**Background**

Small fabrication shops weld flanges, drums and pipe joints weighing up to several hundred kilograms. Turning them by crane is slow, and it puts the seam where the welder can't see it. They need a floor-standing welding positioner: a round table that turns the work endlessly under the torch and tilts it under power from level to upright.

**Goals**

- Table 650 mm across, for work of the same diameter, clamped with the shop's own M12 bolts.
- Carry 650 kg with the table level, and 300 kg at any tilt up to upright. The centre of gravity may lie 200 mm from the table face and 150 mm off the rotation axis.
- Rotation adjustable from 0.2 to 1.6 rpm, steady whether the work rises or falls.
- Tilt through 90 degrees in 25 s or less.
- A clear passage of at least 70 mm along the rotation axis, for pipe or a purge hose.
- Rotation started and stopped while both hands hold the torch.
- Carry 300 A of welding current at 60% duty from the turning table to the welding set's return lead, which ends in an M16 lug.

**Constraints**

- Table face no higher than 750 mm when level.
- Footprint within 1,000 x 1,050 mm, without loose controls and leads.
- Mass below 300 kg. It stands on a shop floor without bolts.
- Supply: 400 V three-phase, 16 A socket.
- Indoor use among spatter and grinding dust.
- The load stays put when power fails. After a power failure or an emergency stop, nothing moves until the machine is started again.
- 200 machines a year, at a works cost below 3,500 euros each.

# The design

**Where 300 kg hangs**

The worst case is 300 kg tilted. If the table face lies 125 mm from the tilt axis, the load's centre is 325 mm out and 150 mm off, so it swings on a radius of √(325² + 150²) = 358 mm. That gives 2,943 N x 0.358 m = 1,053 N m. I design the tilt for 1,100, which allows for the machine's own imbalance. With the table level, 650 kg at 150 mm asks 956 N m. Rotation needs 2,943 x 0.15 = 441 N m, worst when upright.

Under a 300 kg mass limit I can't hold the machine down with ballast. The load must stay inside the feet, so the skids reach 412 mm ahead of the tilt axis, 54 mm beyond the farthest point its centre reaches.

The tilt axis stands 555 mm high. Work 650 mm across then hangs to 230 mm above the floor when upright, and the side plates below it reach only 176. The level face comes to 680.

A single column with an overhung cradle would be easier to load around. But 650 kg of work and some 120 kg of table and cradle make 7.6 kN, all on one overhung axle. Two side plates share it; with the load's centre 150 mm to one side, the nearer one takes 7.6 / 2 + 0.956 / 0.56 = 5.5 kN. They are 10 mm plate, S355 on the near side, which takes the tilt stops, and S235 on the far side, welded to 50 x 60 tube skids.

**Tilting without a large gearbox**

A worm box straight on the trunnion would have to deliver the whole 1,100 N m. A cylinder on a 150 mm crank would lose lever towards both ends and need 2,943 x 0.325 / (0.15 x 0.707) = 9.0 kN when upright, where a gear of 171 mm radius never needs more than 1,100 / 0.171 = 6.4 kN. I choose a toothed sector, module 3, cut as for 114 teeth, driven by a 19-tooth pinion: 6:1. The pinion then needs 1,100 / 6 / 0.97 = 189 N m, and a size 075 worm box carries 250. A full wheel of 174 mm radius would hit the faceplate, whose underside is 104 mm from the axis, so half a wheel it is. Two halves are hobbed together. The mesh could draw in a hand, so a folded sheet cover stands over it on the near plate's inner face.

The box's 40:1 and a first stage of 7.5:1 make 1,800:1 in all. From rest, with efficiencies of 0.40 and 0.70, the motor must give 189 / (40 x 0.40 x 7.5 x 0.70) = 2.25 N m. A 0.37 kW four-pole motor gives 2.5. At 1,400 rpm, 90 degrees takes 19 s.

A jam must not break the box. A friction limiter between the stages slips at 13.5 N m, which passes at most 13.5 x 40 x 0.58 = 313 N m to the pinion; the box bears 350. The main worm lies on the load's side of the limiter and still holds the load while it slips. A load monitor then cuts the motor. It trips at 2 N m, below the 2.25 of a start under full load, so it waits 1 s from each start. Running then takes only 189 / (40 x 0.58 x 7.5 x 0.82) = 1.3 N m.

End switches stop the travel. Two degrees beyond them, a 16 mm pin in the sector meets welded blocks. If the drive pushes the same way as the load, a block sees (1,820 + 1,010) / 0.135 = 21 kN, the machine's own imbalance included. The pin presses 10 mm from the plate, so a block 28 mm wide and 12 thick would bend at 312 MPa, close to its yield. The blocks are 40 wide and 25 thick, which makes 50 MPa, and about 80 in their welds. The near plate takes 21 kN x 15 mm = 315 N m through some 90 mm of its width: 210 MPa, against 355 for S355. It reaches 15 mm beyond the upper block and 50 beyond the lower.

The flange bearings have 16 mm holes for M12 screws, so their screws can't locate them. A ring centres each bearing in an 80 mm bore. On the near plate this bore and the pinion's are cut in one set-up, which fixes the mesh.

**Turning, with a hole through the middle**

A slewing ring would be bearing and gear in one, but the cost aim rules it out. I use two 100 x 140 tapered bearings, back to back, around a hollow spindle with an 80 mm bore. Upright, the rear plate stands about 270 mm behind the spindle and would stop long pipe, so it has a 100 mm opening there. Such pipe must come out before the table tilts. Upright, reckoned at the bearings' middles, the load puts roughly 2.94 kN x (334 / 57 + 0.5) = 19 kN on the one next to the table, and bearings of this size are rated above 100.

A 104-tooth gear and a 15-tooth pinion follow a 200:1 double worm box, 1,387:1 in all. With 20 N m of drag, the pinion needs 461 / 6.93 / 0.97 = 69 N m; the box carries 103. The motor must give 1.22 N m from rest and 0.72 running. A 300 W brushed DC motor gives 1.15 continuously, and its drive allows 1.5 for starting. This also costs less than a servo. The four-quadrant drive brakes falling work as well as driving rising work.

**Eighteen millimetres under the slots**

Every 10 mm between tilt axis and face costs 27 N m of tilt torque, so the stack is tight. But M12 clamp nuts must pass over everything below. Six 22 mm spacers lift the faceplate off the gear, which leaves about 18 mm above the pinion hood, side plates and bearings: 13.3 for nut and washer, the rest for the bolt's end. Each 14 mm slot ends in a 28 mm eye that admits the nut and washer.

**The cradle**

It is welded from S355 plate. Level, 7.6 kN at the middle of about 560 mm between bearings bends it with 1.06 kN m, and a load 150 mm to one side adds half of its 956 N m: 1.54 kN m in all. Beside the spindle's 165 mm hole the 12 mm deck alone would see over 500 MPa, far past its yield. With two 40 x 10 webs it is about 120. A floor plate closes the section to carry torque from sector to spindle. Welding distorts, so the trunnions are ground afterwards, and the sector's seat and the deck's bore are cut true to them.

**Current past the bearings**

Two sprung brass half-sleeves run on the spindle's tail. A 50 mm² braid and lead take the current to an insulated M16 stud in the rear plate, at 6 A/mm² for 300 A. Only this lead and the rotation motor's conduit cross the tilt axis, both in slack loops. The other cables stay on the frame.

**Making and assembling 200 a year**

That volume doesn't pay for press tools. Plates are laser-cut, sheet parts folded, and shafts turned. Only the spindle housing is cast, in sand, because it would waste too much solid bar. Gears are 42CrMo4.

The side plates have open-topped slots 64 mm wide. The finished cradle, with its 55 mm trunnion collars, drops in, and the bearings slide on from outside. The pinion with its bearing comes through the near plate, then the gearmotor, then the faceplate. For service, the guard comes off with four screws and the control box opens at its lid.

A pedal runs the table, and a pendant sets speed and tilt. The main contactor holds itself in through the stop circuit, so it drops out at an emergency stop or loss of mains.

**Check against the brief**

The model below still lacks three things named here: the rim lugs, the rotation motor's brake and the tilt lock. It can't be released without them.

- Table and work, 650 mm: met. M12 clamping: met for work that leaves the slots within reach; missed for a closed drum of the full 650 mm, which covers every slot. Removable lugs on the rim must take its clamps; their strength has to be worked out.
- 650 kg level, 300 kg tilted: drive torques suffice by calculation; starting under full load past the load monitor is to be tested, and the structure is to be proof-loaded.
- Speed: the top is 1.8 rpm, met. Steadiness at 0.2 rpm, where the motor turns at 277 rpm, is to be tested.
- Tilt time: met, 19 s. Passage: 80 mm, met; long pipe goes in and out upright, through the rear plate. Hands-free control: met, by the pedal.
- Face height: met, 680 mm. Footprint: met, 900 x 944 mm. Mass: met, about 230 kg.
- Standing unbolted: met, with 54 mm in hand. Supply: met, behind a 6 A breaker.
- 300 A at 60%: heating to be tested.
- No restart after a stop: provided by the circuit, to be tested.
- Holding without power: at rest both main worms lock, which is to be tested, and the tilt motor also has a brake. Missed while the table turns: the rotation has no brake, so an eccentric load may coast if mains fails. The rotation motor must get a spring-applied brake; its torque, room and supply have to be worked out, as all five cores of the motor's lead are taken.
- Dust and spatter: the control box has a gasket and each pinion a sheet cover, but the gears run open in grease and need cleaning. To be tested.
- Works cost: not costed, so the 3,500 euros aren't shown yet; parts, labour and the three missing devices have to be priced before release. Catalogue worm boxes, the brushed motor and laser-cut weldments serve it.

One more weak spot must go. Nothing stops an operator from tilting 650 kg downwards, where the limiter doesn't feel the load. A device that weighs the work on the level table must lock the tilt above 300 kg; its place and cost have to be worked out.

design.py (build123d, millimetres) builds the pieces and their assembly, and ends with product, the parts list, where each made piece names the folder of its shop programs. Its other words: bodies: what moves as one, the first standing still; joins: how the copies of a body hold; joints: a tree, each at 0 in the pose drawn; stops: copies that meet at the end of a range; couples: gears, screws, belts and cables; followers: pushed along until they touch; cables: drawn only; order: each copy with the way it comes from, and how far; show: about six seconds of the product at work; beside: lies by the product; carries: the load of its use; yearly: how many are made in a year; spec: the ratings, loads, sizes and flows of such a product; drives: what moves each axis; tools: tool points with their payload. Part 1 of 4:

FILE: design.py
"""Two-axis welding positioner: a 650 mm faceplate that turns endlessly and tilts from level to upright.

x runs from the toes to the rear, y along the tilt axis away from the guard, z up.
In the cradle, z is the spindle's axis and heights (_H) count from the tilt axis.
"""
import math

from build123d import *


# ---- Axes and pose
AXIS_Z, FACE_H = 555, 125
TILT, TURN = 45, -5

# ---- Frame
SKID_W, SKID_H, SKID_WALL, SKID_R = 50, 60, 3, 4
TOE_X = -412
HEEL_X = 488
SIDE_T, SIDE_Y, SIDE_TOP, SIDE_REAR = 10, 250, 625, 400  # SIDE_Y: the inner faces
SIDE_FRONT = [(-348, SKID_H, 0), (-348, 96, 12), (15, 226, 65), (15, 372, 60), (-75, 390, 20), (-75, SIDE_TOP, 40)]  # x, z, corner radius
SIDE_BACK = [(345, SIDE_TOP, 25), (SIDE_REAR, 570, 8), (SIDE_REAR, SKID_H, 0)]
SLOT_W = 64  # the trunnions are lowered into it
TUBE_W, TUBE_H, TUBE_WALL, TUBE_R, TUBE_X, VENT_D = 60, 40, 2.5, 5, (-118, 370), 5
REAR_T, REAR_X, REAR_KNEE, REAR_TOP, REAR_LIP = 3, 393.5, 570, 621, 312  # middle line of the rear plate
PIPE_HOLE = 100  # in the rear plate, behind the upright spindle
GROMMET_AT, GROMMET_D, GROMMET_BORE = (364, 186), 32, 26  # in the near plate
INLET_AT, INLET_D, BUNDLE_D = (370, 173), 25, 18.2  # in the far plate
INLET_WAYS = {"tilt": ((0, -4.5), 9), "upright": ((4.5, 4), 6), "level": ((-4.5, 4), 6)}  # the cables in the box's grommet: place, diameter
CONDUIT_D, LEAD_D = 9, 7  # of the rotation motor
FITTING_AT, FITTING_ROOM = (349, 200), 26  # the conduit's fitting stands on the box's wall, sunk in a hole of the far plate
FITTING_D, FITTING_AF, FITTING_LONG, FITTING_THREAD, FITTING_STOP, FITTING_NUT = 16, 19, 20, 10, 4, 4  # M16 x 1.5
SPARE_AT, SPARE_D = (372, 142), 22
CLIP_AT = (138, 175)
GUARD_T, GUARD_X, GUARD_Z, GUARD_DEEP, GUARD_LIP = 2, (42, 387), (135, 544), 225, (30, 34)
GUARD_NOTCH = (76, 52)  # clears the flange bearing: up to this x, and so far from the plate
GUARD_SCREWS = [(x, z) for z in (117, 565) for x in (134, 348)]

# ---- Tilt bearings: UCF208
UCF_SIDE, UCF_BOLTS, UCF_HOLE, UCF_FLANGE, UCF_BOSS, UCF_DEEP, UCF_BORE = 130, 102, 16, 15, 36, 51.2, 40
UCF_OUTER, UCF_RACE, UCF_INNER, UCF_GAP, UCF_SET_Z, UCF_SET_ANGLES = 80, 74, 53, 2, 43, (40, -80)
UCF_RECESS, UCF_RECESS_DEEP, CENTRING_D, CENTRING_BORE = 106, 4, 80, 58  # a ring centres each unit's back in its side plate, which fixes the tilt mesh
TRUNNION_D, TRUNNION_SPIGOT, TRUNNION_PROUD, COLLAR_SEAT_D, COLLAR_SEAT_DEEP = 55, 45, 8, 120, 1  # the collar's seat is sunk wide, so that the face round it can be milled with the trunnion in place
JOURNAL_RELIEF_D, JOURNAL_RELIEF_W = 39.4, 2  # run-out for the grinding wheel
BOSS_D, BOSS_LONG, BOSS_HOLE, BOSS_FLANGE_D, BOSS_FLANGE_T = 18, 9.5, 18.4, 24, 5  # welded in for the bearings' screws

# ---- Gears
MODULE, PRESSURE_ANGLE, BACKLASH, GEAR_T = 3, 20, 0.12, 25
SECTOR_TEETH, TILT_TEETH, TILT_PINION_ANGLE = 114, 19, -47.5
TABLE_TEETH, TURN_TEETH, TURN_SHIFT, TURN_PINION_ANGLE, TABLE_GEAR_T = 104, 15, 0.3, 112, 22
SHIFT = {SECTOR_TEETH: 0, TILT_TEETH: 0, TABLE_TEETH: -TURN_SHIFT, TURN_TEETH: TURN_SHIFT}  # of each gear's profile, in modules
SECTOR_Y, SECTOR_BOLT_R, SECTOR_BOLTS, SECTOR_DOWELS = -205, 80, (-30, -70, -110, -150), (-50, -130)  # its inner face
STRIKER_FROM, STRIKER_TO, STRIKER_T, STRIKER_SCREW = 145, 195, 3, 156
STOP_R, STOP_ANGLE, STOP_D, STOP_LONG, OVERRUN = 137, -83, 16, 40, 2  # a pin in the sector meets a block so many degrees past each end of the tilt
BLOCK_LONG, BLOCK_HIGH, BLOCK_T = 40, 15, 25
HOOD_T, HOOD_X, HOOD_W, HOOD_FOOT, HOOD_GAP = 1.5, (153, 229), 100, 16, 1.5  # over the rotation pinion's nip; x from the spindle
MESH_X = (155, 170, 245)  # a like cover over the tilt pinion's nip: where its roof and its walls begin, and its back; x from the tilt axis

# ---- Cradle
CRADLE_W, CRADLE_FAR, CRADLE_FOOT, DECK_H, DECK_T, WEB_T = 290, 242, -9, 31, 12, 10
WELD_STEP, DECK_SEAT_D, DECK_SEAT_DEEP = 5, 216, 1  # deck and webs stop short of the near end's face, for an outside fillet; the spindle housing's seat
DECK_CLAMPS_W, DECK_CLAMPS_Y = 236, (15, 200)  # holes by which the welded cradle is held for boring
NEAR_END_T, FAR_END_T, NEAR_END_FOOT, FAR_END_FOOT = 20, 15, (60, -105), (40, -45)
DECK_BEVEL, WELD_LAND = 10, 7  # deck and webs butt against the far end: the deck's edge is bevelled for a full-penetration weld, and a land lies round each web
FLOOR_T, FLOOR_H, FLOOR_NOTCH = 5, -4, (80, 24)

# ---- Faceplate
PLATE_D, PLATE_T, BORE_D, RECESS_DEEP = 650, 21, 80, 5
SLOT_COUNT, SLOT_WIDE, SLOT_FROM, SLOT_TO, SLOT_EYE = 3, 14, 95, 262, 28
RING_DS, RING_DEEP = range(200, 601, 50), 0.75
PLATE_PCD, PLATE_SCREWS, CBORE_D, CBORE_DEEP = 260, 6, 18, 10.5

# ---- Spindle and its bearings (32920)
SPACER_D, SPACER_T = 24, 22  # leaves 18 under the slots for an M12 nut, its washer and the bolt's end
SEAT_D, CUP_D, CUP_W, BEARING_W, BEARING_GAP, SHOULDER_D = 100, 140, 20, 25, 32, 128
SEAL_D, SEAL_W, SEAL_LAND = 120, 13, 16
FLANGE_D, FLANGE_T, FLANGE_PCD, FLANGE_SCREWS = 150, 12, 132, 8
WINDOW_D, WINDOW_PCD = 50, 216
LOCKNUT_D, LOCKNUT_T, LOCKNUT_PITCH, TAB_WASHER_T, TAB_SLOT_W, TAB_SLOT_R = 130, 18, 2, 2, 14, 46.5  # KM20, MB20
TAIL_D, TAIL_H = 92, -120
HOUSING_D, HOUSING_FLANGE_D, HOUSING_FLANGE_T, HOUSING_PCD, HOUSING_SCREWS, HOUSING_CBORE = 165, 212, 16, 188, 6, 10
HOUSING_BODY_D = 160  # under the pilot, beside the worm box

# ---- Welding return
SLEEVE_T, SLEEVE_H, SLEEVE_D, SLEEVE_GAP, EAR_T, EAR_OUT, EAR_BOLT = 20, -114, 116, 3, 14, 79, 68
POST_D, POST_Y, POST_TAP, ACCESS_D = 30, -112, 24, 16
PEG_D, PEG_PLAY, SLEEVE_FLOAT = 18, 0.4, 2  # the post's peg only keeps the sleeve from turning: both halves float on the spindle and follow their wear
SPRING_D, SPRING_WIRE, SPRING_COILS, SPRING_FREE, SPRING_FITTED = 13, 2, 5, 27, 21
SEAT_BUSH_D, SEAT_BUSH_BORE, SEAT_FLANGE_D, SEAT_FLANGE_T, SEAT_BUSH_HOLE = 12, 8.4, 15, 3, 12.2  # insulates spring and screw from the sprung half
SHUNT_X, SHUNT_EAR, SHUNT_T, SHUNT_W, SHUNT_LOOP = 92, 104, 4, 20, 124  # the braid's screws, the ends of its ears, its section, the middle of its loop
LUG_T, LUG_OFFSET, LUG_LONG, LUG_TAP = 4, 22, 34, 22
STUD_Y, STUD_Z, STUD_D, STUD_LONG, STUD_AF, STUD_HEAD = -80, 230, 16, 58, 30, 32  # the terminal in the rear plate
BUSH_W, BUSH_LONG, BUSH_T, BUSH_FLOOR, BUSH_SLOT, BUSH_BORE = 56, 96, 15, 7, 30.3, 16.5  # the stud's hexagon lies in the slot
BUSH_HOLE, BUSH_SCREWS = 44, [(0, -36), (0, 36)]  # in the rear plate: 7 of air round the stud's washer

# ---- Worm boxes, NMRV series: centres, length, below and above the output, width, hub length, bore, input face, spigot, bolt circle
NMRV075 = dict(a=75, long=172, below=84, above=116, wide=108, hub=120, bore=28, reach=119, spigot=95, pcd=115)
NMRV050 = dict(a=50, long=120, below=60, above=84, wide=87, hub=92, bore=25, reach=104, spigot=70, pcd=85)
NMRV040 = dict(a=40, long=100, below=50, above=71, wide=71, hub=78, bore=18, reach=70, spigot=60, pcd=75)
NMRV030 = dict(a=30, long=80, below=40, above=57, wide=56, hub=63, bore=14, reach=55, spigot=55, pcd=65)
TILT_RATIOS, TURN_RATIOS = (40, 7.5), (40, 5)  # main stage, first stage
LIMITER_D, LIMITER_NUT_D, LIMITER_LONG = 50, 40, 20  # the torque limiter's disc springs and ring nut, on the hub of the tilt's first box
COVER_D, COVER_LONG, COVER_T = 88, 30, 2  # over the limiter: its flange, length and wall
FA_OUT, FA_T, FA_D, FA_FLATS, FA_PCD, FA_RECESS, FA_HOLE = 111, 13, 200, 170, 165, 130, 14  # output flange FA of the tilt box
AC_D, AC_LONG, AC_RPM = 136, 255, 1400  # brake motor
DC_D, DC_LONG, DC_RPM = 90, 180, 2500
B14_71 = dict(flange=105, pcd=85, spigot=70, shaft=14, long=30, key=5, screw=6, bolt=16)  # motor faces to IEC 60072
B14_63 = dict(flange=90, pcd=75, spigot=60, shaft=11, long=23, key=4, screw=5, bolt=12)
INPUT_T = 6
KEY_W, KEY_H, KEY_LONG, KEYWAY_DEEP = 8, 7, 70, 4  # DIN 6885 A
END_WASHER_D, END_WASHER_T, END_TAP = 38, 5, 24
SUPPORT_BORE, SUPPORT_D, SUPPORT_W, SUPPORT_FLOAT = 30, 62, 25, 0.5  # sealed spherical roller bearing 2206; the worm box locates the shaft, so the outer ring floats
CARRIER_D, CARRIER_HUB, CARRIER_T, CARRIER_NOSE, CARRIER_PCD, CARRIER_SEAT, CIRCLIP_D, CIRCLIP_T = 80, 24, 5, 12, 104, 8, 65, 2

# ---- End switches (ME-8108 mounting), set at their levers
SWITCH_R, SWITCH_LEAN, SWITCH_LONG, SWITCH_T, SWITCH_HOLES, SWITCH_TAP = 210, 48, 104, 25, ((27, -10.5), (83, 10.5)), 12
LEVER_ARM, LEVER_TAIL, ROLLER_D = 24, 40, 18

# ---- Pedal
PEDAL_AT, PEDAL_TURN, PEDAL_LONG, PEDAL_W, PEDAL_SOLE = (-312, -331), -3, 224, 82, 7
PEDAL_CASE, PEDAL_CASE_W, PEDAL_SPLIT, PEDAL_SEAM, PEDAL_PIVOT, PEDAL_LEAD_Z = (108, 206), 68, 55, 2, (129, 20), 20

BOX_X, BOX_Z, BOX_W, BOX_H, BOX_DEEP, BOX_T, BOX_RETURN = 190, 297, 400, 300, 191.5, 1.5, 22
BOX_BOLTS = [(x, z) for z in (158, 436) for x in (181, 311)]
LID_LIP, LID_GAP, LID_SCREWS = 17, 1.5, [(x, y) for x in (-188, 188) for y in (-120, 120)]
GASKET_T, GASKET_FITTED, GASKET_W, GASKET_R = 3, 2, 18, 3
PANEL_X, PANEL_W, PANEL_H, PANEL_T, PANEL_STUDS = 15, 324, 250, 2, [(x, y) for x in (-135, 165) for y in (-113, 113)]
RAIL_X, RAIL_YS, RAIL_LONG, RAIL_H, RAIL_SCREWS = -30, (65, -50), 220, 7.5, 190
DRIVE_AT, DRIVE_W, DRIVE_H, DRIVE_DEEP, DRIVE_FEET = (124, -48), 60, 105, 120, (40, 118)
BOARD_SUPPLY, BOARD_CONTROL, BOARD_COIL, BOARD_DRIVE = (-22, 28), (12, 28), (-21, -28), (14.5, -28)  # its screw terminals
BOARD_AT, BOARD_W, BOARD_H, BOARD_T, BOARD_HOLES, STANDOFF = (126, 62), 80, 70, 1.6, (70, 60), 10
WALL_Z, WALL_SWITCH, WALL_PENDANT, WALL_PEDAL, WALL_MAINS, WALL_EARTH = 125, 85, 10, -50, -110, (0, 45)  # on the rear wall
NIB_OFF, NIB_D, TIE_OFF, TIE_H, LID_EARTH = 16, 3, 26, 8, (60, -20)  # the main switch's peg, the inlet's cable tie, the lid's earth stud
PENDANT_AT, PENDANT_LONG, PENDANT_W, PENDANT_T = (225, 355), 170, 80, 55
MAINS_PLUG_AT, MAINS_PLUG_D = (300, 385), 60

# ---- Standard parts
CLEARANCE = {3: 3.4, 4: 4.5, 5: 5.5, 6: 6.6, 8: 9, 10: 11, 12: 13.5}
PITCH = {3: 0.5, 4: 0.7, 5: 0.8, 6: 1, 8: 1.25, 10: 1.5, 12: 1.75, 16: 2}
TAP_DRILL = {3: 2.5, 4: 3.3, 5: 4.2, 6: 5, 8: 6.8, 10: 8.5, 12: 10.2}
CAP_HEAD = {5: (8.5, 4), 6: (10, 5), 8: (13, 6), 10: (16, 8), 12: (18, 10)}  # diameter, socket
PAN_HEAD = {3: (5.6, 2.4), 4: (8, 3.1), 5: (9.5, 3.7)}
HEXAGON = {5: (8, 4.7, 3.5), 6: (10, 5.2, 4), 8: (13, 6.8, 5.3), 12: (18, 10.8, 7.5), 16: (24, 14.8, 10)}  # across flats, nut, bolt head
WASHER = {6: (6.4, 12, 1.6), 8: (8.4, 16, 1.6), 12: (13, 24, 2.5), 16: (17, 30, 3)}
SPRING_WASHER, SERRATED_WASHER = {8: (8.1, 14.8, 2), 10: (10.2, 18.1, 2.2), 12: (12.2, 21, 2.5), 16: (16.2, 27.4, 3.5)}, (8.2, 22, 1.6)
WIDE_WASHER = (8.4, 24, 2)
CLINCH_HOLE, STUD_HOLE, STANDOFF_HOLE, DOWEL_GRIP = 6.4, 6, 4.2, 0.02
BASE = (Align.CENTER, Align.CENTER, Align.MIN)
HUNG = (Align.CENTER, Align.CENTER, Align.MAX)


def polar(r, angle, about=(0, 0)):
    return about[0] + r * math.cos(math.radians(angle)), about[1] + r * math.sin(math.radians(angle))


def circle_of(d, count, start=0, about=(0, 0)):
    return [polar(d / 2, start + 360 * k / count, about) for k in range(count)]


def corners_of(w, h, about=(0, 0)):
    return [(about[0] + i * w / 2, about[1] + j * h / 2) for i in (-1, 1) for j in (-1, 1)]


def meshing(angle, tooth_at, wheel, pinion):
    """Where a tooth of a pinion points that stands at this angle from its wheel."""
    return angle + 180 + 180 / pinion + (angle - tooth_at) * wheel / pinion


# ---- Sizes that follow
SIDE_OUT, SKID_Y = SIDE_Y + SIDE_T, SIDE_Y + SIDE_T / 2
TRUNNION_AT, UCF_SCREWS = (0, AXIS_Z), corners_of(UCF_BOLTS, UCF_BOLTS)
BOSSES = corners_of(UCF_BOLTS, UCF_BOLTS, TRUNNION_AT)
TILT_PINION = polar(MODULE * (SECTOR_TEETH + TILT_TEETH) / 2, TILT_PINION_ANGLE, TRUNNION_AT)
TURN_PINION = polar(MODULE * (TABLE_TEETH + TURN_TEETH) / 2, TURN_PINION_ANGLE)
FA_BOLTS, CARRIER_SCREWS = circle_of(FA_PCD, 4, 45, TILT_PINION), circle_of(CARRIER_PCD, 3, 90)
SECTOR_SCREWS = [polar(SECTOR_BOLT_R, a) for a in SECTOR_BOLTS]
SECTOR_PINS = [polar(SECTOR_BOLT_R, a) for a in SECTOR_DOWELS]
STOP_PIN = polar(STOP_R, STOP_ANGLE)
LEVEL_STOP, UPRIGHT_STOP = (polar(STOP_R, STOP_ANGLE + tilt, TRUNNION_AT) for tilt in (-OVERRUN, 90 + OVERRUN))  # where the pin then stands
DECK_TOP, INSIDE_W, DECK_Y = DECK_H + DECK_T, CRADLE_W - 2 * WEB_T, (SECTOR_Y + WELD_STEP, CRADLE_FAR - FAR_END_T)
DECK_CLAMPS = [(side * DECK_CLAMPS_W / 2, y) for side in (-1, 1) for y in DECK_CLAMPS_Y]
HOUSING_H = DECK_TOP - DECK_SEAT_DEEP  # underside of its flange
PLATE_H = FACE_H - PLATE_T
GEAR_TOP = PLATE_H - SPACER_T
GEAR_H = GEAR_TOP - TABLE_GEAR_T
FLANGE_H = GEAR_H - FLANGE_T
UPPER_H = FLANGE_H - SEAL_LAND  # back of the upper cone
LOWER_H = UPPER_H - 2 * BEARING_W - BEARING_GAP  # back of the lower cone
WASHER_H = LOWER_H - SEAL_LAND - TAB_WASHER_T
THREAD_H = (WASHER_H - LOCKNUT_T - 2, WASHER_H + 4)
HOUSING_TOP, HOUSING_FOOT, TRAP_H = HOUSING_H + HOUSING_FLANGE_T, LOWER_H - SEAL_W - 1, FLANGE_H - 2
PLATE_BOLTS, HOUSING_BOLTS = circle_of(PLATE_PCD, PLATE_SCREWS, 30), circle_of(HOUSING_PCD, HOUSING_SCREWS)
JACK_HOLES = circle_of(HOUSING_PCD, 3, 30)  # M8, to push the housing out of the deck
FLANGE_BOLTS, FLANGE_DOWEL = circle_of(FLANGE_PCD, FLANGE_SCREWS), polar(FLANGE_PCD / 2, 180 / FLANGE_SCREWS)
TURN_BOX_BOLTS = circle_of(NMRV050["pcd"], 4, 45, TURN_PINION)
TURN_BOX_H, TILT_BOX_Y = DECK_H - NMRV050["wide"] / 2, -SIDE_OUT - FA_OUT
TILT_SHAFT_Y, TURN_SHAFT_H = SECTOR_Y + 2, GEAR_TOP + 1  # the pinions' free ends
HOOD_H = TURN_SHAFT_H + HOOD_GAP + HOOD_T - DECK_TOP
HOOD_HOLES = [(sum(HOOD_X) / 2, side * (HOOD_W / 2 + HOOD_FOOT - 8)) for side in (-1, 1)]
HOOD_SCREWS = [polar(y, TURN_PINION_ANGLE + 90, polar(x, TURN_PINION_ANGLE)) for x, y in HOOD_HOLES]
MESH_H = SIDE_Y + TILT_SHAFT_Y + HOOD_GAP + HOOD_T
MESH_HOLES = [(sum(MESH_X[1:]) / 2, y) for _, y in HOOD_HOLES]
SUPPORT_Z = SIDE_OUT + TILT_SHAFT_Y + CARRIER_SEAT - SUPPORT_FLOAT - SUPPORT_W  # along the tilt shaft
TILT_HUB_Z = TILT_SHAFT_Y - TILT_BOX_Y - NMRV075["hub"] / 2
TURN_HUB_Z = TURN_SHAFT_H - TURN_BOX_H - NMRV050["hub"] / 2
# Pinion shafts: teeth, face width, (diameter, end) of each step, middle of the key; the roller bearing sits on m5
TILT_SHAFT = dict(count=TILT_TEETH, face=GEAR_T + 4, key=TILT_HUB_Z + NMRV075["hub"] / 2,
                  steps=[(36, SUPPORT_Z), (SUPPORT_BORE + 0.015, SUPPORT_Z + SUPPORT_W - 0.5), (NMRV075["bore"] - 0.02, TILT_HUB_Z + NMRV075["hub"] - 2)])
TURN_SHAFT = dict(count=TURN_TEETH, face=TABLE_GEAR_T + 2, key=TURN_HUB_Z + KEY_LONG / 2 + 4,
                  steps=[(34, TURN_HUB_Z), (NMRV050["bore"] - 0.02, TURN_HUB_Z + NMRV050["hub"] - 2)])
PANEL_Z, LID_Z = BOX_T + HEXAGON[6][1], BOX_DEEP + GASKET_FITTED
PANEL_TOP, GASKET_SIZE = PANEL_Z + PANEL_T, (BOX_W - 4 * BOX_T, BOX_H - 4 * BOX_T)
RAIL_BOLTS = [(RAIL_X + s * RAIL_SCREWS / 2, y) for y in RAIL_YS for s in (-1, 1)]
DRIVE_BOLTS, BOARD_BOLTS = corners_of(*DRIVE_FEET, DRIVE_AT), corners_of(*BOARD_HOLES, BOARD_AT)
BOX_HOLES = [(BOX_X - x, z - BOX_Z) for x, z in BOX_BOLTS]
BOX_INLET, BOX_FITTING = ((BOX_X - x, z - BOX_Z) for x, z in (INLET_AT, FITTING_AT))
TIE_STUD = (BOX_INLET[0], BOX_INLET[1] + TIE_OFF)
WALL_HOLES = [(WALL_SWITCH, WALL_Z, 22.5), (WALL_SWITCH + NIB_OFF, WALL_Z, NIB_D + 0.4),
              *((y, WALL_Z, 20.5) for y in (WALL_PENDANT, WALL_PEDAL, WALL_MAINS)), (*WALL_EARTH, STUD_HOLE)]


def frame_at(origin, x_dir=(1, 0, 0), z_dir=(0, 0, 1)):
    return Location(Plane(origin, x_dir, z_dir))


def facing_out(x, y, z):
    """A place whose z points to the near side."""
    return frame_at((x, y, z), z_dir=(0, -1, 0))


def facing_in(x, y, z):
    """A place whose z points to the far side."""
    return frame_at((x, y, z), z_dir=(0, 1, 0))


def first_stage(box, main, first):
    """The first worm box of a pair, its output on the main box's worm and its input toward the main box's -Z or -Y."""
    down, side = ((0, 0, -1), (0, -1, 0)) if main is NMRV075 else ((0, -1, 0), (0, 0, -1))
    return box * frame_at((main["reach"] + first["wide"] / 2, 0, main["a"]), down, side)


def on_worm(box, size, x=0):
    """A place on a box's worm axis, z toward its input."""
    return box * frame_at((x, 0, size["a"]), (0, 1, 0), (1, 0, 0))


def spot(place, x=0, y=0, z=0):
    return [round(v, 3) for v in (place * Pos(x, y, z)).position]


def way(place, x=0, y=0, z=1):
    return [round(v, 5) for v in (place * Pos(x, y, z)).position - place.position]


FLIP = Rot(180, 0, 0)
CRADLE = Pos(0, 0, AXIS_Z) * Rot(0, -TILT, 0)
TABLE = CRADLE * Rot(0, 0, TURN)
SECTOR = CRADLE * facing_out(0, SECTOR_Y, 0)
UCF = [facing_out(0, -SIDE_OUT, AXIS_Z), facing_in(0, SIDE_OUT, AXIS_Z)]
CARRIER = facing_out(TILT_PINION[0], -SIDE_OUT, TILT_PINION[1])
TILT_AXLE = facing_out(TILT_PINION[0], TILT_SHAFT_Y, TILT_PINION[1]) * Rot(0, 0, meshing(TILT_PINION_ANGLE, TILT, SECTOR_TEETH, TILT_TEETH))
TURN_AXLE = CRADLE * Pos(*TURN_PINION, TURN_SHAFT_H) * Rot(0, 0, meshing(TURN_PINION_ANGLE, TURN, TABLE_TEETH, TURN_TEETH)) * FLIP
HOOD = CRADLE * Rot(0, 0, TURN_PINION_ANGLE) * Pos(0, 0, DECK_TOP)
MESH_COVER = facing_in(0, -SIDE_Y, AXIS_Z) * Rot(0, 0, -TILT_PINION_ANGLE)
MESH_SCREWS = [spot(MESH_COVER, *at)[::2] for at in MESH_HOLES]
TILT_BOX = Pos(TILT_PINION[0], TILT_BOX_Y, TILT_PINION[1])
TURN_BOX = CRADLE * frame_at((*TURN_PINION, TURN_BOX_H), z_dir=(0, -1, 0))
TILT_FIRST, TURN_FIRST = first_stage(TILT_BOX, NMRV075, NMRV040), first_stage(TURN_BOX, NMRV050, NMRV030)
TILT_MOTOR, TURN_MOTOR = on_worm(TILT_FIRST, NMRV040, NMRV040["reach"]), on_worm(TURN_FIRST, NMRV030, NMRV030["reach"])
UPRIGHT_LEVER, LEVEL_LEVER = facing_in(0, -SIDE_Y, AXIS_Z - SWITCH_R), facing_in(SWITCH_R, -SIDE_Y, AXIS_Z)
SWITCHES = [UPRIGHT_LEVER * Rot(0, 0, SWITCH_LEAN), LEVEL_LEVER * Rot(0, 0, 90 - SWITCH_LEAN)]
SWITCH_SCREWS = [spot(s, x, y * hand)[::2] for s, hand in zip(SWITCHES, (1, -1)) for x, y in SWITCH_HOLES]
STOP_BLOCKS = [frame_at((LEVEL_STOP[0] - STOP_D / 2, -SIDE_Y, LEVEL_STOP[1]), (0, 0, 1), (-1, 0, 0)), Pos(UPRIGHT_STOP[0], -SIDE_Y, UPRIGHT_STOP[1] + STOP_D / 2)]
STUD = frame_at((REAR_X, STUD_Y, STUD_Z), (0, 0, 1), (-1, 0, 0))
STUD_SEAT = STUD * Pos(0, 0, REAR_T / 2 + BUSH_FLOOR)
SLEEVE_LUG, STUD_LUG = CRADLE * Pos(0, STUD_Y, SLEEVE_H) * FLIP, STUD_SEAT * Pos(0, 0, STUD_HEAD)
EAR_FACE = SLEEVE_GAP / 2 + EAR_T
SHUNT_ENDS = [CRADLE * facing(SHUNT_X, side * (EAR_FACE + SHUNT_T), SLEEVE_H + SLEEVE_T / 2) for facing, side in ((facing_out, -1), (facing_in, 1))]
EARS = [CRADLE * facing_in(x, 0, SLEEVE_H + SLEEVE_T / 2) for x in (-EAR_BOLT, EAR_BOLT)]
PEDAL = Pos(*PEDAL_AT, 0) * Rot(0, 0, PEDAL_TURN)
BOX = frame_at((BOX_X, SIDE_OUT, BOX_Z), (-1, 0, 0), (0, 1, 0))
FITTING = BOX * Pos(*BOX_FITTING, 0) * FLIP
PENDANT = Pos(*PENDANT_AT, BOX_Z + BOX_H / 2)
MAINS_PLUG = frame_at((*MAINS_PLUG_AT, MAINS_PLUG_D / 2), (0, 1, 0), (-1, 0, 0))


def on_wall(y, z=WALL_Z):
    """A place on the control box's rear wall, z outward."""
    return BOX * frame_at((-BOX_W / 2, y, z), (0, 1, 0), (-1, 0, 0))


def on_rail(x, row):
    return BOX * Pos(x, RAIL_YS[row], PANEL_TOP + RAIL_H)


# ---- Sketches that many pieces use
def outline(corners, plane=Plane.XY):
    """A polygon from (x, y) or (x, y, corner radius), its normal that of the plane."""
    points = [c[:2] for c in corners]
    if sum(a[0] * b[1] - a[1] * b[0] for a, b in zip(points, points[1:] + points[:1])) < 0:
        points.reverse()
    with BuildSketch(plane) as sketch:
        Polygon(*points, align=None)
        for x, y, r in (c for c in corners if len(c) > 2 and c[2]):
            fillet(sketch.vertices().sort_by_distance((x, y, 0))[0], r)
    return sketch.sketch


def half_section(points):
    """The (radius, z) outline of a round piece."""
    return outline(points, Plane.XZ)


def ring_section(bore, d, z0, z1, edge=0.5):
    """Half section of a ring with its edges broken."""
    a, b = bore / 2, d / 2
    return [(a + edge, z0), (b - edge, z0), (b, z0 + edge), (b, z1 - edge), (b - edge, z1), (a + edge, z1), (a, z1 - edge), (a, z0 + edge)]


def folded(path, t, plane):
    """Section of sheet along a middle line with its bends; the inside radius is one thickness."""
    ways = [(Vector(*b) - Vector(*a)).normalized() for a, b in zip(path, path[1:])]
    sides = {1: [], -1: []}
    for k, point in enumerate(path):
        near = ways[max(k - 1, 0):k + 1]
        middle = near[0] + near[-1]
        shift = Vector(-middle.Y, middle.X) * (t / 2 / (1 + near[0].dot(near[-1])))
        turn = near[0].cross(near[-1]).Z
        for side in sides:
            corner = Vector(*point) + shift * side
            sides[side].append((corner.X, corner.Y, (t if turn * side > 0 else 2 * t) if len(near) > 1 else 0))
    return outline(sides[1] + sides[-1][::-1], plane)


def tip_d(count):
    return MODULE * (count + 2 + 2 * SHIFT[count])


def teeth(count, z=0):
    """Involute gear outline with a tooth on +X."""
    pitch, tip = MODULE * count / 2, tip_d(count) / 2
    base, root = pitch * math.cos(math.radians(PRESSURE_ANGLE)), tip - 2.25 * MODULE
    thick = MODULE * (math.pi / 2 + 2 * SHIFT[count] * math.tan(math.radians(PRESSURE_ANGLE))) - BACKLASH

    def involute(r):
        a = math.acos(min(base / r, 1))
        return math.degrees(math.tan(a) - a)

    def half(r):
        return math.degrees(thick / (2 * pitch)) + involute(pitch) - involute(r)

    low, step = max(base, root), 360 / count
    flank = (low, (low + tip) / 2, tip)
    edges = []
    for a in (k * step for k in range(count)):
        for side in (-1, 1):
            edges.append(Edge.make_three_point_arc(*(polar(r, a + side * half(r)) for r in flank)))
            if low > root:
                edges.append(Edge.make_line(polar(root, a + side * half(low)), polar(low, a + side * half(low))))
        edges.append(Edge.make_three_point_arc(*(polar(tip, a + s * half(tip)) for s in (-1, 0, 1))))
        edges.append(Edge.make_three_point_arc(*(polar(root, b) for b in (a + half(low), a + step / 2, a + step - half(low)))))
    return Pos(0, 0, z) * Face(Wire(edges))


def holes(points, d, z=0, depth=None):
    """Holes along z in the piece that is being built: through, or so deep under z."""
    with Locations(*[(x, y, z) for x, y in points]):
        Cylinder(d / 2, depth or 1000, align=HUNG if depth else Align.CENTER, mode=Mode.SUBTRACT)


def drill_depth(d, thread):
    return thread + 3 * PITCH[d]


def tapped(place, d, thread):
    """A blind tapped hole that runs along the place's -z."""
    r, deep = TAP_DRILL[d] / 2, drill_depth(d, thread)
    with Locations(place):
        Cylinder(d / 2, thread, align=HUNG, mode=Mode.SUBTRACT)
        Cylinder(r, deep, align=HUNG, mode=Mode.SUBTRACT)
    with Locations(place * Pos(0, 0, -deep) * FLIP):
        Cone(r, 0, r * math.tan(math.radians(20)), align=BASE, mode=Mode.SUBTRACT)


def lead_in(at, d, z, size=0.5, up=True):
    """A 45 degree chamfer at a bore's mouth."""
    with Locations(Pos(*at, z) * (FLIP if up else Rot(0, 0, 0))):
        Cone(d / 2 + size, d / 2, size, align=BASE, mode=Mode.SUBTRACT)


def block(x0, x1, y0, y1, z0, z1, mode=Mode.ADD):
    with Locations(((x0 + x1) / 2, (y0 + y1) / 2, (z0 + z1) / 2)):
        Box(abs(x1 - x0), abs(y1 - y0), abs(z1 - z0), mode=mode)


def rod(axis, at, d, start, end, mode=Mode.ADD):
    """A cylinder along "x", "y" or "z"; at: the other two coordinates in their order."""
    centre = list(at)
    centre.insert("xyz".index(axis), (start + end) / 2)
    with Locations(tuple(centre)):
        Cylinder(d / 2, abs(end - start), rotation={"x": (0, 90, 0), "y": (90, 0, 0), "z": (0, 0, 0)}[axis], mode=mode)


CUT = Mode.SUBTRACT


# ---- Frame
def make_skid():
    with BuildPart() as skid:
        with BuildSketch(Plane.YZ.offset(TOE_X)):
            RectangleRounded(SKID_W, SKID_H, SKID_R)
            RectangleRounded(SKID_W - 2 * SKID_WALL, SKID_H - 2 * SKID_WALL, SKID_R - SKID_WALL, mode=CUT)
        extrude(amount=HEEL_X - TOE_X)
        low, high = -SKID_H / 2, SKID_H / 2
        mitred = outline([(TOE_X, low), (HEEL_X, low), (HEEL_X - SKID_H, high), (TOE_X + SKID_H, high)], Plane.XZ)
        extrude(mitred, SKID_W, both=True, mode=Mode.INTERSECT)
    return skid.part


def side_outline(bore=CENTRING_D):
    r = SLOT_W / 2
    with BuildSketch() as sketch:
        add(outline(SIDE_FRONT + SIDE_BACK))
        with Locations((0, SIDE_TOP)):
            SlotCenterToCenter(2 * (SIDE_TOP - AXIS_Z), 2 * r, rotation=90, mode=CUT)
        with Locations(TRUNNION_AT):
            Circle(bore / 2, mode=CUT)
    return sketch.sketch


def make_near_plate():
    with BuildPart() as plate:
        extrude(side_outline(), SIDE_T)
        lead_in(TRUNNION_AT, CENTRING_D, SIDE_T)
        holes(BOSSES, BOSS_HOLE)
        holes([TILT_PINION], CARRIER_D)
        lead_in(TILT_PINION, CARRIER_D, SIDE_T)
        holes(FA_BOLTS, 12)  # no straight key reaches in behind the worm box, so screws from inside stand here as studs
        holes(GUARD_SCREWS + circle_of(CARRIER_PCD, 3, 90, TILT_PINION), 6)
        holes(SWITCH_SCREWS, CLEARANCE[5])
        holes([CLIP_AT] + MESH_SCREWS, 5)
        holes([GROMMET_AT], GROMMET_D)
    return plate.part


def make_far_plate():
    with BuildPart() as plate:
        extrude(side_outline(), SIDE_T)
        lead_in(TRUNNION_AT, CENTRING_D, 0, up=False)
        holes(BOSSES, BOSS_HOLE)
        holes(BOX_BOLTS, CLEARANCE[8])
        holes([INLET_AT], INLET_D)
        holes([FITTING_AT], FITTING_ROOM)
        holes([SPARE_AT], SPARE_D)
    return plate.part


BOSS = [(BOSS_D / 2 - 0.5, BOSS_LONG), (BOSS_D / 2, BOSS_LONG - 0.5), (BOSS_D / 2, 0), (BOSS_FLANGE_D / 2, 0), (BOSS_FLANGE_D / 2, -BOSS_FLANGE_T)]


def make_bearing_boss():
    """z = 0 is the side plate's inner face."""
    with BuildPart() as boss:
        revolve(half_section([(0, BOSS_LONG), *BOSS, (0, -BOSS_FLANGE_T)]), Axis.Z)
        holes([(0, 0)], 12)
    return boss.part


SPIGOT_R, RIM_R, RIM_T = (CENTRING_D - 0.04) / 2, (UCF_RECESS - 0.04) / 2, UCF_RECESS_DEEP - 0.2
CENTRING = [(SPIGOT_R - 1, -SIDE_T), (SPIGOT_R, 1 - SIDE_T), (SPIGOT_R, 0), (RIM_R, 0), (RIM_R, RIM_T - 1), (RIM_R - 1, RIM_T)]


def make_centring_ring():
    """z = 0 is the side plate's outer face; the rim lies in the flange unit's recess."""
    with BuildPart() as centring:
        revolve(half_section([(CENTRING_BORE / 2, -SIDE_T), *CENTRING, (CENTRING_BORE / 2, RIM_T)]), Axis.Z)
    return centring.part


def make_stop_block():
    """It stands on its edge on the near plate's inner face; the pin meets z = 0."""
    with BuildPart() as stop:
        x = BLOCK_LONG / 2
        extrude(outline([(-x, 0), (x, 0), (x, BLOCK_HIGH, 3), (-x, BLOCK_HIGH, 3)]), BLOCK_T)
    return stop.part


def make_cross_tube():
    with BuildPart() as tube:
        with BuildSketch(Plane.XZ):
            RectangleRounded(TUBE_W, TUBE_H, TUBE_R)
            RectangleRounded(TUBE_W - 2 * TUBE_WALL, TUBE_H - 2 * TUBE_WALL, TUBE_R - TUBE_WALL, mode=CUT)
        extrude(amount=SIDE_Y, both=True)
        holes([(0, 0)], VENT_D, 0, TUBE_H)  # lets the air out in welding
    return tube.part


def rear_path():
    """Middle line of the rear plate: up from the cross tube, along the side plates' slope, and a lip forward."""
    return [(REAR_X, SKID_H + TUBE_H), (REAR_X, REAR_KNEE), (REAR_X - (REAR_TOP - REAR_KNEE), REAR_TOP), (REAR_LIP, REAR_TOP)]


REAR_HOLES = [(STUD_Y, BUSH_HOLE), *((STUD_Y + y, CLEARANCE[6]) for _, y in BUSH_SCREWS)]


def make_rear_plate():
    with BuildPart() as plate:
        extrude(folded(rear_path(), REAR_T, Plane.XZ), SIDE_Y, both=True)
        for y, d in REAR_HOLES:
            rod("x", (y, STUD_Z), d, REAR_X - REAR_T, REAR_X + REAR_T, CUT)
        rod("x", (0, AXIS_Z), PIPE_HOLE, REAR_LIP, REAR_X + REAR_T, CUT)  # long pipe passes here when the table is upright
    return plate.part


def guard_path():
    """Middle line of the guard's hat section: distance from the plate, height."""
    t = GUARD_T / 2
    low, high = GUARD_Z[0] + t, GUARD_Z[1] - t
    return [(t, GUARD_Z[0] - GUARD_LIP[0]), (t, low), (GUARD_DEEP - t, low), (GUARD_DEEP - t, high), (t, high), (t, GUARD_Z[1] + GUARD_LIP[1])]


def make_guard():
    with BuildPart() as guard:
        section = folded([(-y, z) for y, z in guard_path()], GUARD_T, Plane.YZ.offset(GUARD_X[0]))
        extrude(section, GUARD_X[1] - GUARD_X[0])
        block(0, GUARD_NOTCH[0], -GUARD_NOTCH[1], 0, GUARD_Z[1] - 10, SIDE_TOP, CUT)
        for at in GUARD_SCREWS:
            rod("y", at, CLEARANCE[6], -GUARD_T, 0, CUT)
    return guard.part


# ---- Cradle
def make_deck():
    with BuildPart() as deck:
        block(-CRADLE_W / 2, CRADLE_W / 2, *DECK_Y, 0, DECK_T)
        chamfer(deck.edges().group_by(Axis.Y)[-1].sort_by(Axis.Z)[-1], DECK_BEVEL)
        holes([(0, 0)], DECK_SEAT_D, DECK_T, DECK_SEAT_DEEP)
        for at, d, z in (((0, 0), HOUSING_D, DECK_T - DECK_SEAT_DEEP), (TURN_PINION, NMRV050["spigot"], DECK_T)):
            holes([at], d)
            lead_in(at, d, z)
        holes(HOUSING_BOLTS, 10)
        holes(TURN_BOX_BOLTS + DECK_CLAMPS, CLEARANCE[8])
        holes(HOOD_SCREWS, 5)
        holes([(0, POST_Y)], ACCESS_D)  # for the key that tightens the sleeve post
    return deck.part


def make_web():
    with BuildPart() as web:
        block(*DECK_Y, CRADLE_FOOT, DECK_H, 0, WEB_T)
    return web.part


def end_outline(wide, top, side, foot):
    w, (x, low) = wide / 2, foot
    return outline([(-w, top), (-w, side), (-x, low, 20), (x, low, 20), (w, side), (w, top)])


def make_near_end():
    with BuildPart() as end:
        extrude(end_outline(INSIDE_W, DECK_H, CRADLE_FOOT - WELD_STEP, NEAR_END_FOOT), NEAR_END_T)
        holes([(0, 0)], TRUNNION_SPIGOT)
        holes([(0, 0)], COLLAR_SEAT_D, NEAR_END_T, COLLAR_SEAT_DEEP)
        lead_in((0, 0), TRUNNION_SPIGOT, NEAR_END_T - COLLAR_SEAT_DEEP)
        holes(SECTOR_SCREWS, 12)
        holes(SECTOR_PINS, 10 - DOWEL_GRIP)
    return end.part


def make_far_end():
    """It stands across the ends of deck and webs, its top flush with the deck's."""
    with BuildPart() as end:
        extrude(end_outline(CRADLE_W + 2 * WELD_LAND, DECK_TOP, CRADLE_FOOT - WELD_LAND, FAR_END_FOOT), FAR_END_T)
        holes([(0, 0)], TRUNNION_SPIGOT)
        lead_in((0, 0), TRUNNION_SPIGOT, FAR_END_T)
    return end.part


def make_floor():
    """Closes the cradle to a box between sector and spindle, where it carries the tilting torque."""
    with BuildPart() as floor:
        w, near, (notch, deep) = INSIDE_W / 2, SECTOR_Y + NEAR_END_T, FLOOR_NOTCH
        extrude(outline([(-w, 0), (-w, near), (-notch / 2, near), (-notch / 2, near + deep, 8), (notch / 2, near + deep, 8), (notch / 2, near), (w, near), (w, 0)]), FLOOR_T)
        holes([(0, 0)], HOUSING_D + 10)
        holes([(0, POST_Y)], CLEARANCE[8])
    return floor.part


def trunnion_section(spigot, collar):
    """z = 0 is the collar's seat on the end plate; the journal is ground to 40 h7 on the welded cradle."""
    s, c, j, end = (TRUNNION_SPIGOT - 0.05) / 2, TRUNNION_D / 2, (UCF_BORE - 0.02) / 2, collar + UCF_DEEP - UCF_GAP
    return [(0, -spigot), (s - 1, -spigot), (s, 1 - spigot), (s, 0), (c, 0), (c, collar - 1), (c - 1, collar), (j, collar), (j, end - 1), (j - 1, end), (3, end), (0, end - 3)]


NEAR_TRUNNION = trunnion_section(NEAR_END_T - COLLAR_SEAT_DEEP + TRUNNION_PROUD, SIDE_OUT + UCF_GAP + SECTOR_Y + COLLAR_SEAT_DEEP)
FAR_TRUNNION = trunnion_section(FAR_END_T - WELD_STEP, SIDE_OUT + UCF_GAP - CRADLE_FAR)  # its inner fillet lies sunk in the bore


def turned_trunnion(section):
    _, collar = section[7]
    with BuildPart() as trunnion:
        revolve(half_section(section), Axis.Z)
        r = JOURNAL_RELIEF_D / 2
        revolve(half_section([(r, collar), (UCF_BORE, collar), (UCF_BORE, collar + JOURNAL_RELIEF_W), (r, collar + JOURNAL_RELIEF_W)]), Axis.Z, mode=CUT)
    return trunnion.part


def make_near_trunnion():
    return turned_trunnion(NEAR_TRUNNION)


def make_far_trunnion():
    return turned_trunnion(FAR_TRUNNION)


# ---- Tilt gearing
STRIKER_TAP, SECTOR_BORE, SECTOR_PIN_HOLE, GEAR_PIN_HOLE = 14, TRUNNION_D + 0.6, 10.05, 8.2


def make_sector():
    with BuildPart() as sector:
        extrude(teeth(SECTOR_TEETH), GEAR_T, dir=(0, 0, 1))
        split(bisect_by=Plane.XZ, keep=Keep.TOP)
        holes([(0, 0)], SECTOR_BORE)
        holes(SECTOR_SCREWS, CLEARANCE[12])
        holes(SECTOR_PINS, SECTOR_PIN_HOLE)
        holes([STOP_PIN], STOP_D - DOWEL_GRIP)
        for side in (-1, 1):
            tapped(facing_in(side * STRIKER_SCREW, 0, GEAR_T / 2), 6, STRIKER_TAP)
    return sector.part


def make_striker():
    with BuildPart() as striker:
        w = GEAR_T / 2
        extrude(outline([(STRIKER_FROM, -w, 1), (STRIKER_TO, -w, 3), (STRIKER_TO, w, 3), (STRIKER_FROM, w, 1)]), STRIKER_T)
        holes([(STRIKER_SCREW, 0)], CLEARANCE[6])
    return striker.part


def shank_section(face, steps, stock=0):
    """The stepped shank behind a pinion's teeth, each step with a lead-in. All but the first are ground, and turned with stock."""
    points, z = [], face
    for n, (d, end) in enumerate(steps):
        more = stock if n else 0
        points += [(d / 2 + more, z), (d / 2 + more, end - 0.4 - more), (d / 2 - 0.4, end)]
        z = end
    return points


def pinion_shaft(count, face, steps, key):
    """A pinion cut on its shaft; the shank fits a worm box's H7 hollow output."""
    d, end = steps[-1]
    with BuildPart() as shaft:
        extrude(teeth(count), face, dir=(0, 0, 1))
        revolve(half_section([(0, face), *shank_section(face, steps), (0, end)]), Axis.Z)
        with BuildSketch(Plane.YZ.offset(round(d) / 2 - KEYWAY_DEEP)):
            with Locations((0, key)):
                SlotOverall(KEY_LONG, KEY_W, rotation=90)
        extrude(amount=KEY_H, mode=CUT)
        tapped(Pos(0, 0, end), 10, END_TAP)
    return shaft.part


def make_tilt_pinion():
    return pinion_shaft(**TILT_SHAFT)


def make_turn_pinion():
    return pinion_shaft(**TURN_SHAFT)


def make_end_washer():
    with BuildPart() as washer:
        Cylinder(END_WASHER_D / 2, END_WASHER_T, align=BASE)
        holes([(0, 0)], CLEARANCE[10])
    return washer.part


SHAFT_SPACER = ring_section(NMRV075["bore"] + 0.2, 36, SUPPORT_Z + SUPPORT_W, TILT_HUB_Z)


def make_shaft_spacer():
    with BuildPart() as spacer:
        revolve(half_section(SHAFT_SPACER), Axis.Z)
    return spacer.part


CIRCLIP_Z = CARRIER_SEAT - SUPPORT_W - 2 * SUPPORT_FLOAT - CIRCLIP_T
CARRIER_OUTSIDE = [(CARRIER_D / 2 - 1, -CARRIER_HUB), ((CARRIER_D - 0.04) / 2, 1 - CARRIER_HUB), ((CARRIER_D - 0.04) / 2, 0), ((FA_RECESS - 0.04) / 2, 0), ((FA_RECESS - 0.04) / 2, CARRIER_T - 1), (FA_RECESS / 2 - 1, CARRIER_T),
                   (CARRIER_D / 2, CARRIER_T), (CARRIER_D / 2, CARRIER_NOSE - 1), (CARRIER_D / 2 - 1, CARRIER_NOSE)]
CARRIER_INSIDE = [(SUPPORT_D / 2 + 1, -CARRIER_HUB), (SUPPORT_D / 2, 1 - CARRIER_HUB), (SUPPORT_D / 2, CARRIER_SEAT), (SUPPORT_D / 2 - 3, CARRIER_SEAT), (SUPPORT_D / 2 - 3, CARRIER_NOSE)]


def make_bearing_carrier():
    """Holds the tilt pinion's bearing in the side plate and centres the worm box's flange."""
    with BuildPart() as carrier:
        revolve(half_section(CARRIER_OUTSIDE + CARRIER_INSIDE[::-1]), Axis.Z)
        rod("z", (0, 0), CIRCLIP_D, CIRCLIP_Z - 0.15, CIRCLIP_Z + CIRCLIP_T, CUT)  # DIN 472
        holes(CARRIER_SCREWS, CLEARANCE[6])
    return carrier.part


# ---- Table
def make_faceplate():
    with BuildPart() as plate:
        r, b, s = PLATE_D / 2, BORE_D / 2, SEAT_D / 2
        rings = [p for d in RING_DS for p in ((d / 2 - RING_DEEP, PLATE_T), (d / 2, PLATE_T - RING_DEEP), (d / 2 + RING_DEEP, PLATE_T))]
        revolve(half_section([(b, RECESS_DEEP), (b, PLATE_T - 1), (b + 1, PLATE_T), *rings, (r - 1, PLATE_T), (r, PLATE_T - 1), (r, 1), (r - 1, 0),
                              (s + 1, 0), (s, 1), (s, RECESS_DEEP)]), Axis.Z)
        with BuildSketch():
            with PolarLocations((SLOT_FROM + SLOT_TO) / 2, SLOT_COUNT):
                SlotCenterToCenter(SLOT_TO - SLOT_FROM, SLOT_WIDE)
            with PolarLocations(SLOT_TO, SLOT_COUNT):
                Circle(SLOT_EYE / 2)
        extrude(amount=PLATE_T, mode=CUT)
        holes(PLATE_BOLTS, CLEARANCE[10])
        holes(PLATE_BOLTS, CBORE_D, PLATE_T, CBORE_DEEP)
    return plate.part


TABLE_SPACER = ring_section(CLEARANCE[10], SPACER_D, 0, SPACER_T)


def make_table_spacer():
    with BuildPart() as spacer:
        revolve(half_section(TABLE_SPACER), Axis.Z)
    return spacer.part


def make_table_gear():
    with BuildPart() as gear:
        extrude(teeth(TABLE_TEETH), TABLE_GEAR_T, dir=(0, 0, 1))
        holes([(0, 0)], SEAT_D)
        lead_in((0, 0), SEAT_D, 0, 1, up=False)
        holes(circle_of(WINDOW_PCD, PLATE_SCREWS), WINDOW_D)
        holes(FLANGE_BOLTS, CLEARANCE[8])
        holes([FLANGE_DOWEL], GEAR_PIN_HOLE)
        holes(PLATE_BOLTS, 10)
    return gear.part


def hood_paths(ends=HOOD_X, high=HOOD_H):
    """Middle lines of a pinion's hood: its hat section, and its roof with the back folded down."""
    t = HOOD_T / 2
    y, top = HOOD_W / 2 - t, high - t
    half = [(y, top), (y, t), (HOOD_W / 2 + HOOD_FOOT, t)]
    return [(-y, z) for y, z in half[::-1]] + half, [(ends[0], top), (ends[1] - t, top), (ends[1] - t, HOOD_GAP)]


def make_pinion_hood():
    hat, roof = hood_paths()
    with BuildPart() as hood:
        extrude(folded(hat, HOOD_T, Plane.YZ.offset(HOOD_X[0])), HOOD_X[1] - 2 * HOOD_T - HOOD_X[0])
        extrude(folded(roof, HOOD_T, Plane.XZ), HOOD_W / 2 - 2 * HOOD_T, both=True)
        holes(HOOD_HOLES, CLEARANCE[5])
    return hood.part


def make_mesh_cover():
    """It stands on the near plate's inner face, z = 0; its roof reaches in over the sector's teeth."""
    lip, wall, back = MESH_X
    hat, roof = hood_paths((lip, back), MESH_H)
    with BuildPart() as cover:
        extrude(folded(hat, HOOD_T, Plane.YZ.offset(wall)), back - 2 * HOOD_T - wall)
        extrude(folded(roof, HOOD_T, Plane.XZ), HOOD_W / 2 - 2 * HOOD_T, both=True)
        holes(MESH_HOLES, CLEARANCE[5])
    return cover.part


NOSE_H, RELIEF_R, RELIEF_W, TAB_SLOT_END = PLATE_H + RECESS_DEEP - 1, SEAT_D / 2 - 1.5, 5, THREAD_H[1] + 1
NOSE_D, UPPER_SEAT_D, LOWER_SEAT_D = SEAT_D - 0.08, SEAT_D + 0.04, SEAT_D  # the upper cone is pressed on, the lower slides for the preload

def spindle_nose(stock=0):
    r = NOSE_D / 2
    return [(r - 1, NOSE_H), (r + stock, NOSE_H - 1 - stock), (r + stock, GEAR_H), (FLANGE_D / 2 - 1, GEAR_H), (FLANGE_D / 2, GEAR_H - 1)]


def spindle_shank(stock=0):
    """From the tail to the flange; stock is what turning leaves on the ground seats and the seal's land."""
    lower, upper, land, step = LOWER_SEAT_D / 2 + stock, UPPER_SEAT_D / 2 + stock, SEAL_D / 2 + stock, UPPER_H - BEARING_W
    return [(TAIL_D / 2 - 1, TAIL_H), (TAIL_D / 2, TAIL_H + 1), (TAIL_D / 2, THREAD_H[0]), (RELIEF_R, THREAD_H[0]), (SEAT_D / 2, THREAD_H[0] + 1.5),
            (SEAT_D / 2, THREAD_H[1] + 1), (lower, THREAD_H[1] + 2), (lower, step - 1), (upper, step), (upper, UPPER_H),
            (SEAL_D / 2 - 1, UPPER_H), (land, UPPER_H + 2.5 * (1 + stock)), (land, FLANGE_H), (FLANGE_D / 2 - 1, FLANGE_H), (FLANGE_D / 2, FLANGE_H + 1)]


def make_spindle():
    with BuildPart() as spindle:
        b = BORE_D / 2
        revolve(half_section(spindle_shank() + spindle_nose()[::-1] + [(b, NOSE_H), (b, TAIL_H)]), Axis.Z)
        relief = [(RELIEF_R, THREAD_H[1]), (SEAT_D, THREAD_H[1]), (SEAT_D, THREAD_H[1] + RELIEF_W), (RELIEF_R, THREAD_H[1] + RELIEF_W)]
        revolve(half_section(relief), Axis.Z, mode=CUT)  # run-out of the M100 x 2 thread
        with BuildSketch(Plane.YZ.offset(TAB_SLOT_R)):
            with Locations((0, (TAIL_H + TAB_SLOT_END) / 2)):
                SlotCenterToCenter(TAB_SLOT_END - TAIL_H, TAB_SLOT_W, rotation=90)
        extrude(amount=5, mode=CUT)
        holes(FLANGE_BOLTS, 8, GEAR_H, FLANGE_T)
        holes([FLANGE_DOWEL], 8 - DOWEL_GRIP, GEAR_H, FLANGE_T)
    return spindle.part


SEAL_RING = ring_section(SEAT_D + 0.05, SEAL_D, 0, SEAL_LAND, 1)


def make_seal_ring():
    with BuildPart() as ring:
        revolve(half_section(SEAL_RING), Axis.Z)
    return ring.part


HOUSING_R, TRAP_R, CUP_SEAT_D = (HOUSING_D - 0.15) / 2, FLANGE_D / 2 + 2, CUP_D - 0.05
HOUSING_OUTSIDE = [(HOUSING_BODY_D / 2 - 1, HOUSING_FOOT), (HOUSING_BODY_D / 2, HOUSING_FOOT + 1), (HOUSING_BODY_D / 2, DECK_H), (HOUSING_R, DECK_H + 2.5),
                   (HOUSING_R, HOUSING_H), (HOUSING_FLANGE_D / 2, HOUSING_H), (HOUSING_FLANGE_D / 2, HOUSING_TOP - 1), (HOUSING_FLANGE_D / 2 - 1, HOUSING_TOP)]


def cup_seat(mouth, floor, stock=0):
    """A bearing's and its seal's seat, from the lead-in to the shoulder; it is ground."""
    r = CUP_SEAT_D / 2
    return [(r + 1, mouth), (r - stock, mouth + math.copysign(1 + stock, floor - mouth)), (r - stock, floor), (SHOULDER_D / 2, floor)]


HOUSING_TRAP, UPPER_SEAT, LOWER_SEAT = [(TRAP_R, HOUSING_TOP), (TRAP_R, TRAP_H)], (TRAP_H, UPPER_H - BEARING_W), (HOUSING_FOOT, LOWER_H + BEARING_W)


def make_spindle_housing():
    with BuildPart() as housing:
        revolve(half_section(HOUSING_OUTSIDE + HOUSING_TRAP + cup_seat(*UPPER_SEAT) + cup_seat(*LOWER_SEAT)[::-1]), Axis.Z)
        holes(HOUSING_BOLTS, CLEARANCE[10])
        holes(HOUSING_BOLTS, CBORE_D, HOUSING_TOP, HOUSING_CBORE)
        holes(JACK_HOLES, 8)
    return housing.part


# ---- Welding return
def shunt_side(tail):
    return 1 if tail else -1


def ear_hole(tail):
    return CLEARANCE[8] if tail else SEAT_BUSH_HOLE


def sleeve_outline(tail):
    """Half of the brass sleeve, on the -y side, with one long ear for the braid; the half that is kept from turning has a tail for post and lug."""
    with BuildSketch() as sketch:
        Circle(SLEEVE_D / 2)
        with Locations((shunt_side(tail) * (SHUNT_EAR - EAR_OUT) / 2, -SLEEVE_GAP / 2 - EAR_T / 2)):
            Rectangle(EAR_OUT + SHUNT_EAR, EAR_T)
        if tail:
            with Locations((0, POST_Y / 2)):
                SlotCenterToCenter(-POST_Y, POST_D + 4, rotation=90)
        split(bisect_by=Plane.XZ.offset(SLEEVE_GAP / 2), keep=Keep.TOP)
        fillet(sketch.vertices().filter_by(lambda v: abs(math.hypot(v.X, v.Y) - SLEEVE_D / 2) < 0.01 and v.Y < -SLEEVE_GAP), SLEEVE_CORNER)
        Circle(SLEEVE_BORE / 2, mode=CUT)
    return sketch.sketch


SLEEVE_BORE, SLEEVE_CORNER = TAIL_D + 0.04, 4.5


def sleeve_half(tail):
    """It runs in graphite contact grease, which the gaps between the halves hold."""
    with BuildPart() as sleeve:
        extrude(sleeve_outline(tail), SLEEVE_T, dir=(0, 0, 1))
        for side in (-1, 1):
            rod("y", (side * EAR_BOLT, SLEEVE_T / 2), ear_hole(tail), -EAR_FACE, 0, CUT)
        rod("y", (shunt_side(tail) * SHUNT_X, SLEEVE_T / 2), 8, -EAR_FACE, 0, CUT)
        if tail:
            with BuildSketch():
                with Locations((0, POST_Y)):
                    SlotCenterToCenter(2 * SLEEVE_FLOAT, PEG_D + PEG_PLAY, rotation=90)
            extrude(amount=SLEEVE_T, mode=CUT)
            holes([(0, STUD_Y)], 10)
    return sleeve.part


def make_fixed_sleeve():
    return sleeve_half(tail=True)


def make_sprung_sleeve():
    return sleeve_half(tail=False)


def make_sleeve_spring():
    with BuildPart() as spring:
        Cylinder(SPRING_D / 2, SPRING_FITTED, align=BASE)
        holes([(0, 0)], SPRING_D - 2 * SPRING_WIRE)
    return spring.part


SEAT_BUSH_IN = EAR_T - 0.5
SEAT_BUSH = [(SEAT_BUSH_D / 2 - 0.5, -SEAT_BUSH_IN), (SEAT_BUSH_D / 2, 0.5 - SEAT_BUSH_IN), (SEAT_BUSH_D / 2, 0), (SEAT_FLANGE_D / 2, 0), (SEAT_FLANGE_D / 2, SEAT_FLANGE_T)]


def make_spring_bush():
    """Keeps the welding current out of spring and screw; z = 0 is the sprung half's ear."""
    with BuildPart() as bush:
        revolve(half_section([(0, -SEAT_BUSH_IN), *SEAT_BUSH, (0, SEAT_FLANGE_T)]), Axis.Z)
        holes([(0, 0)], SEAT_BUSH_BORE)
    return bush.part


PEG_H, PEG_LONG = SLEEVE_H - PEG_PLAY / 2, SLEEVE_T + PEG_PLAY
POST_LONG = FLOOR_H - PEG_H
POST = [(PEG_D / 2 - 0.5, 0), (PEG_D / 2, 0.5), (PEG_D / 2, PEG_LONG), (POST_D / 2, PEG_LONG), (POST_D / 2, POST_LONG - 1), (POST_D / 2 - 1, POST_LONG)]


def make_sleeve_post():
    with BuildPart() as post:
        revolve(half_section([(0, 0), *POST, (0, POST_LONG)]), Axis.Z)
        tapped(Pos(0, 0, POST_LONG), 8, POST_TAP)
        tapped(Location(FLIP), 8, POST_TAP)
    return post.part


def make_stud_bush():
    """Screwed to the rear plate's inner face, it insulates the stud and keeps it from turning. Neither lug is clamped through it."""
    with BuildPart() as bush:
        Box(BUSH_W, BUSH_LONG, BUSH_T, align=BASE)
        block(-BUSH_W, BUSH_W, -BUSH_SLOT / 2, BUSH_SLOT / 2, BUSH_FLOOR, BUSH_T, CUT)
        holes([(0, 0)], BUSH_BORE)
        holes(BUSH_SCREWS, CLEARANCE[6])
    return bush.part
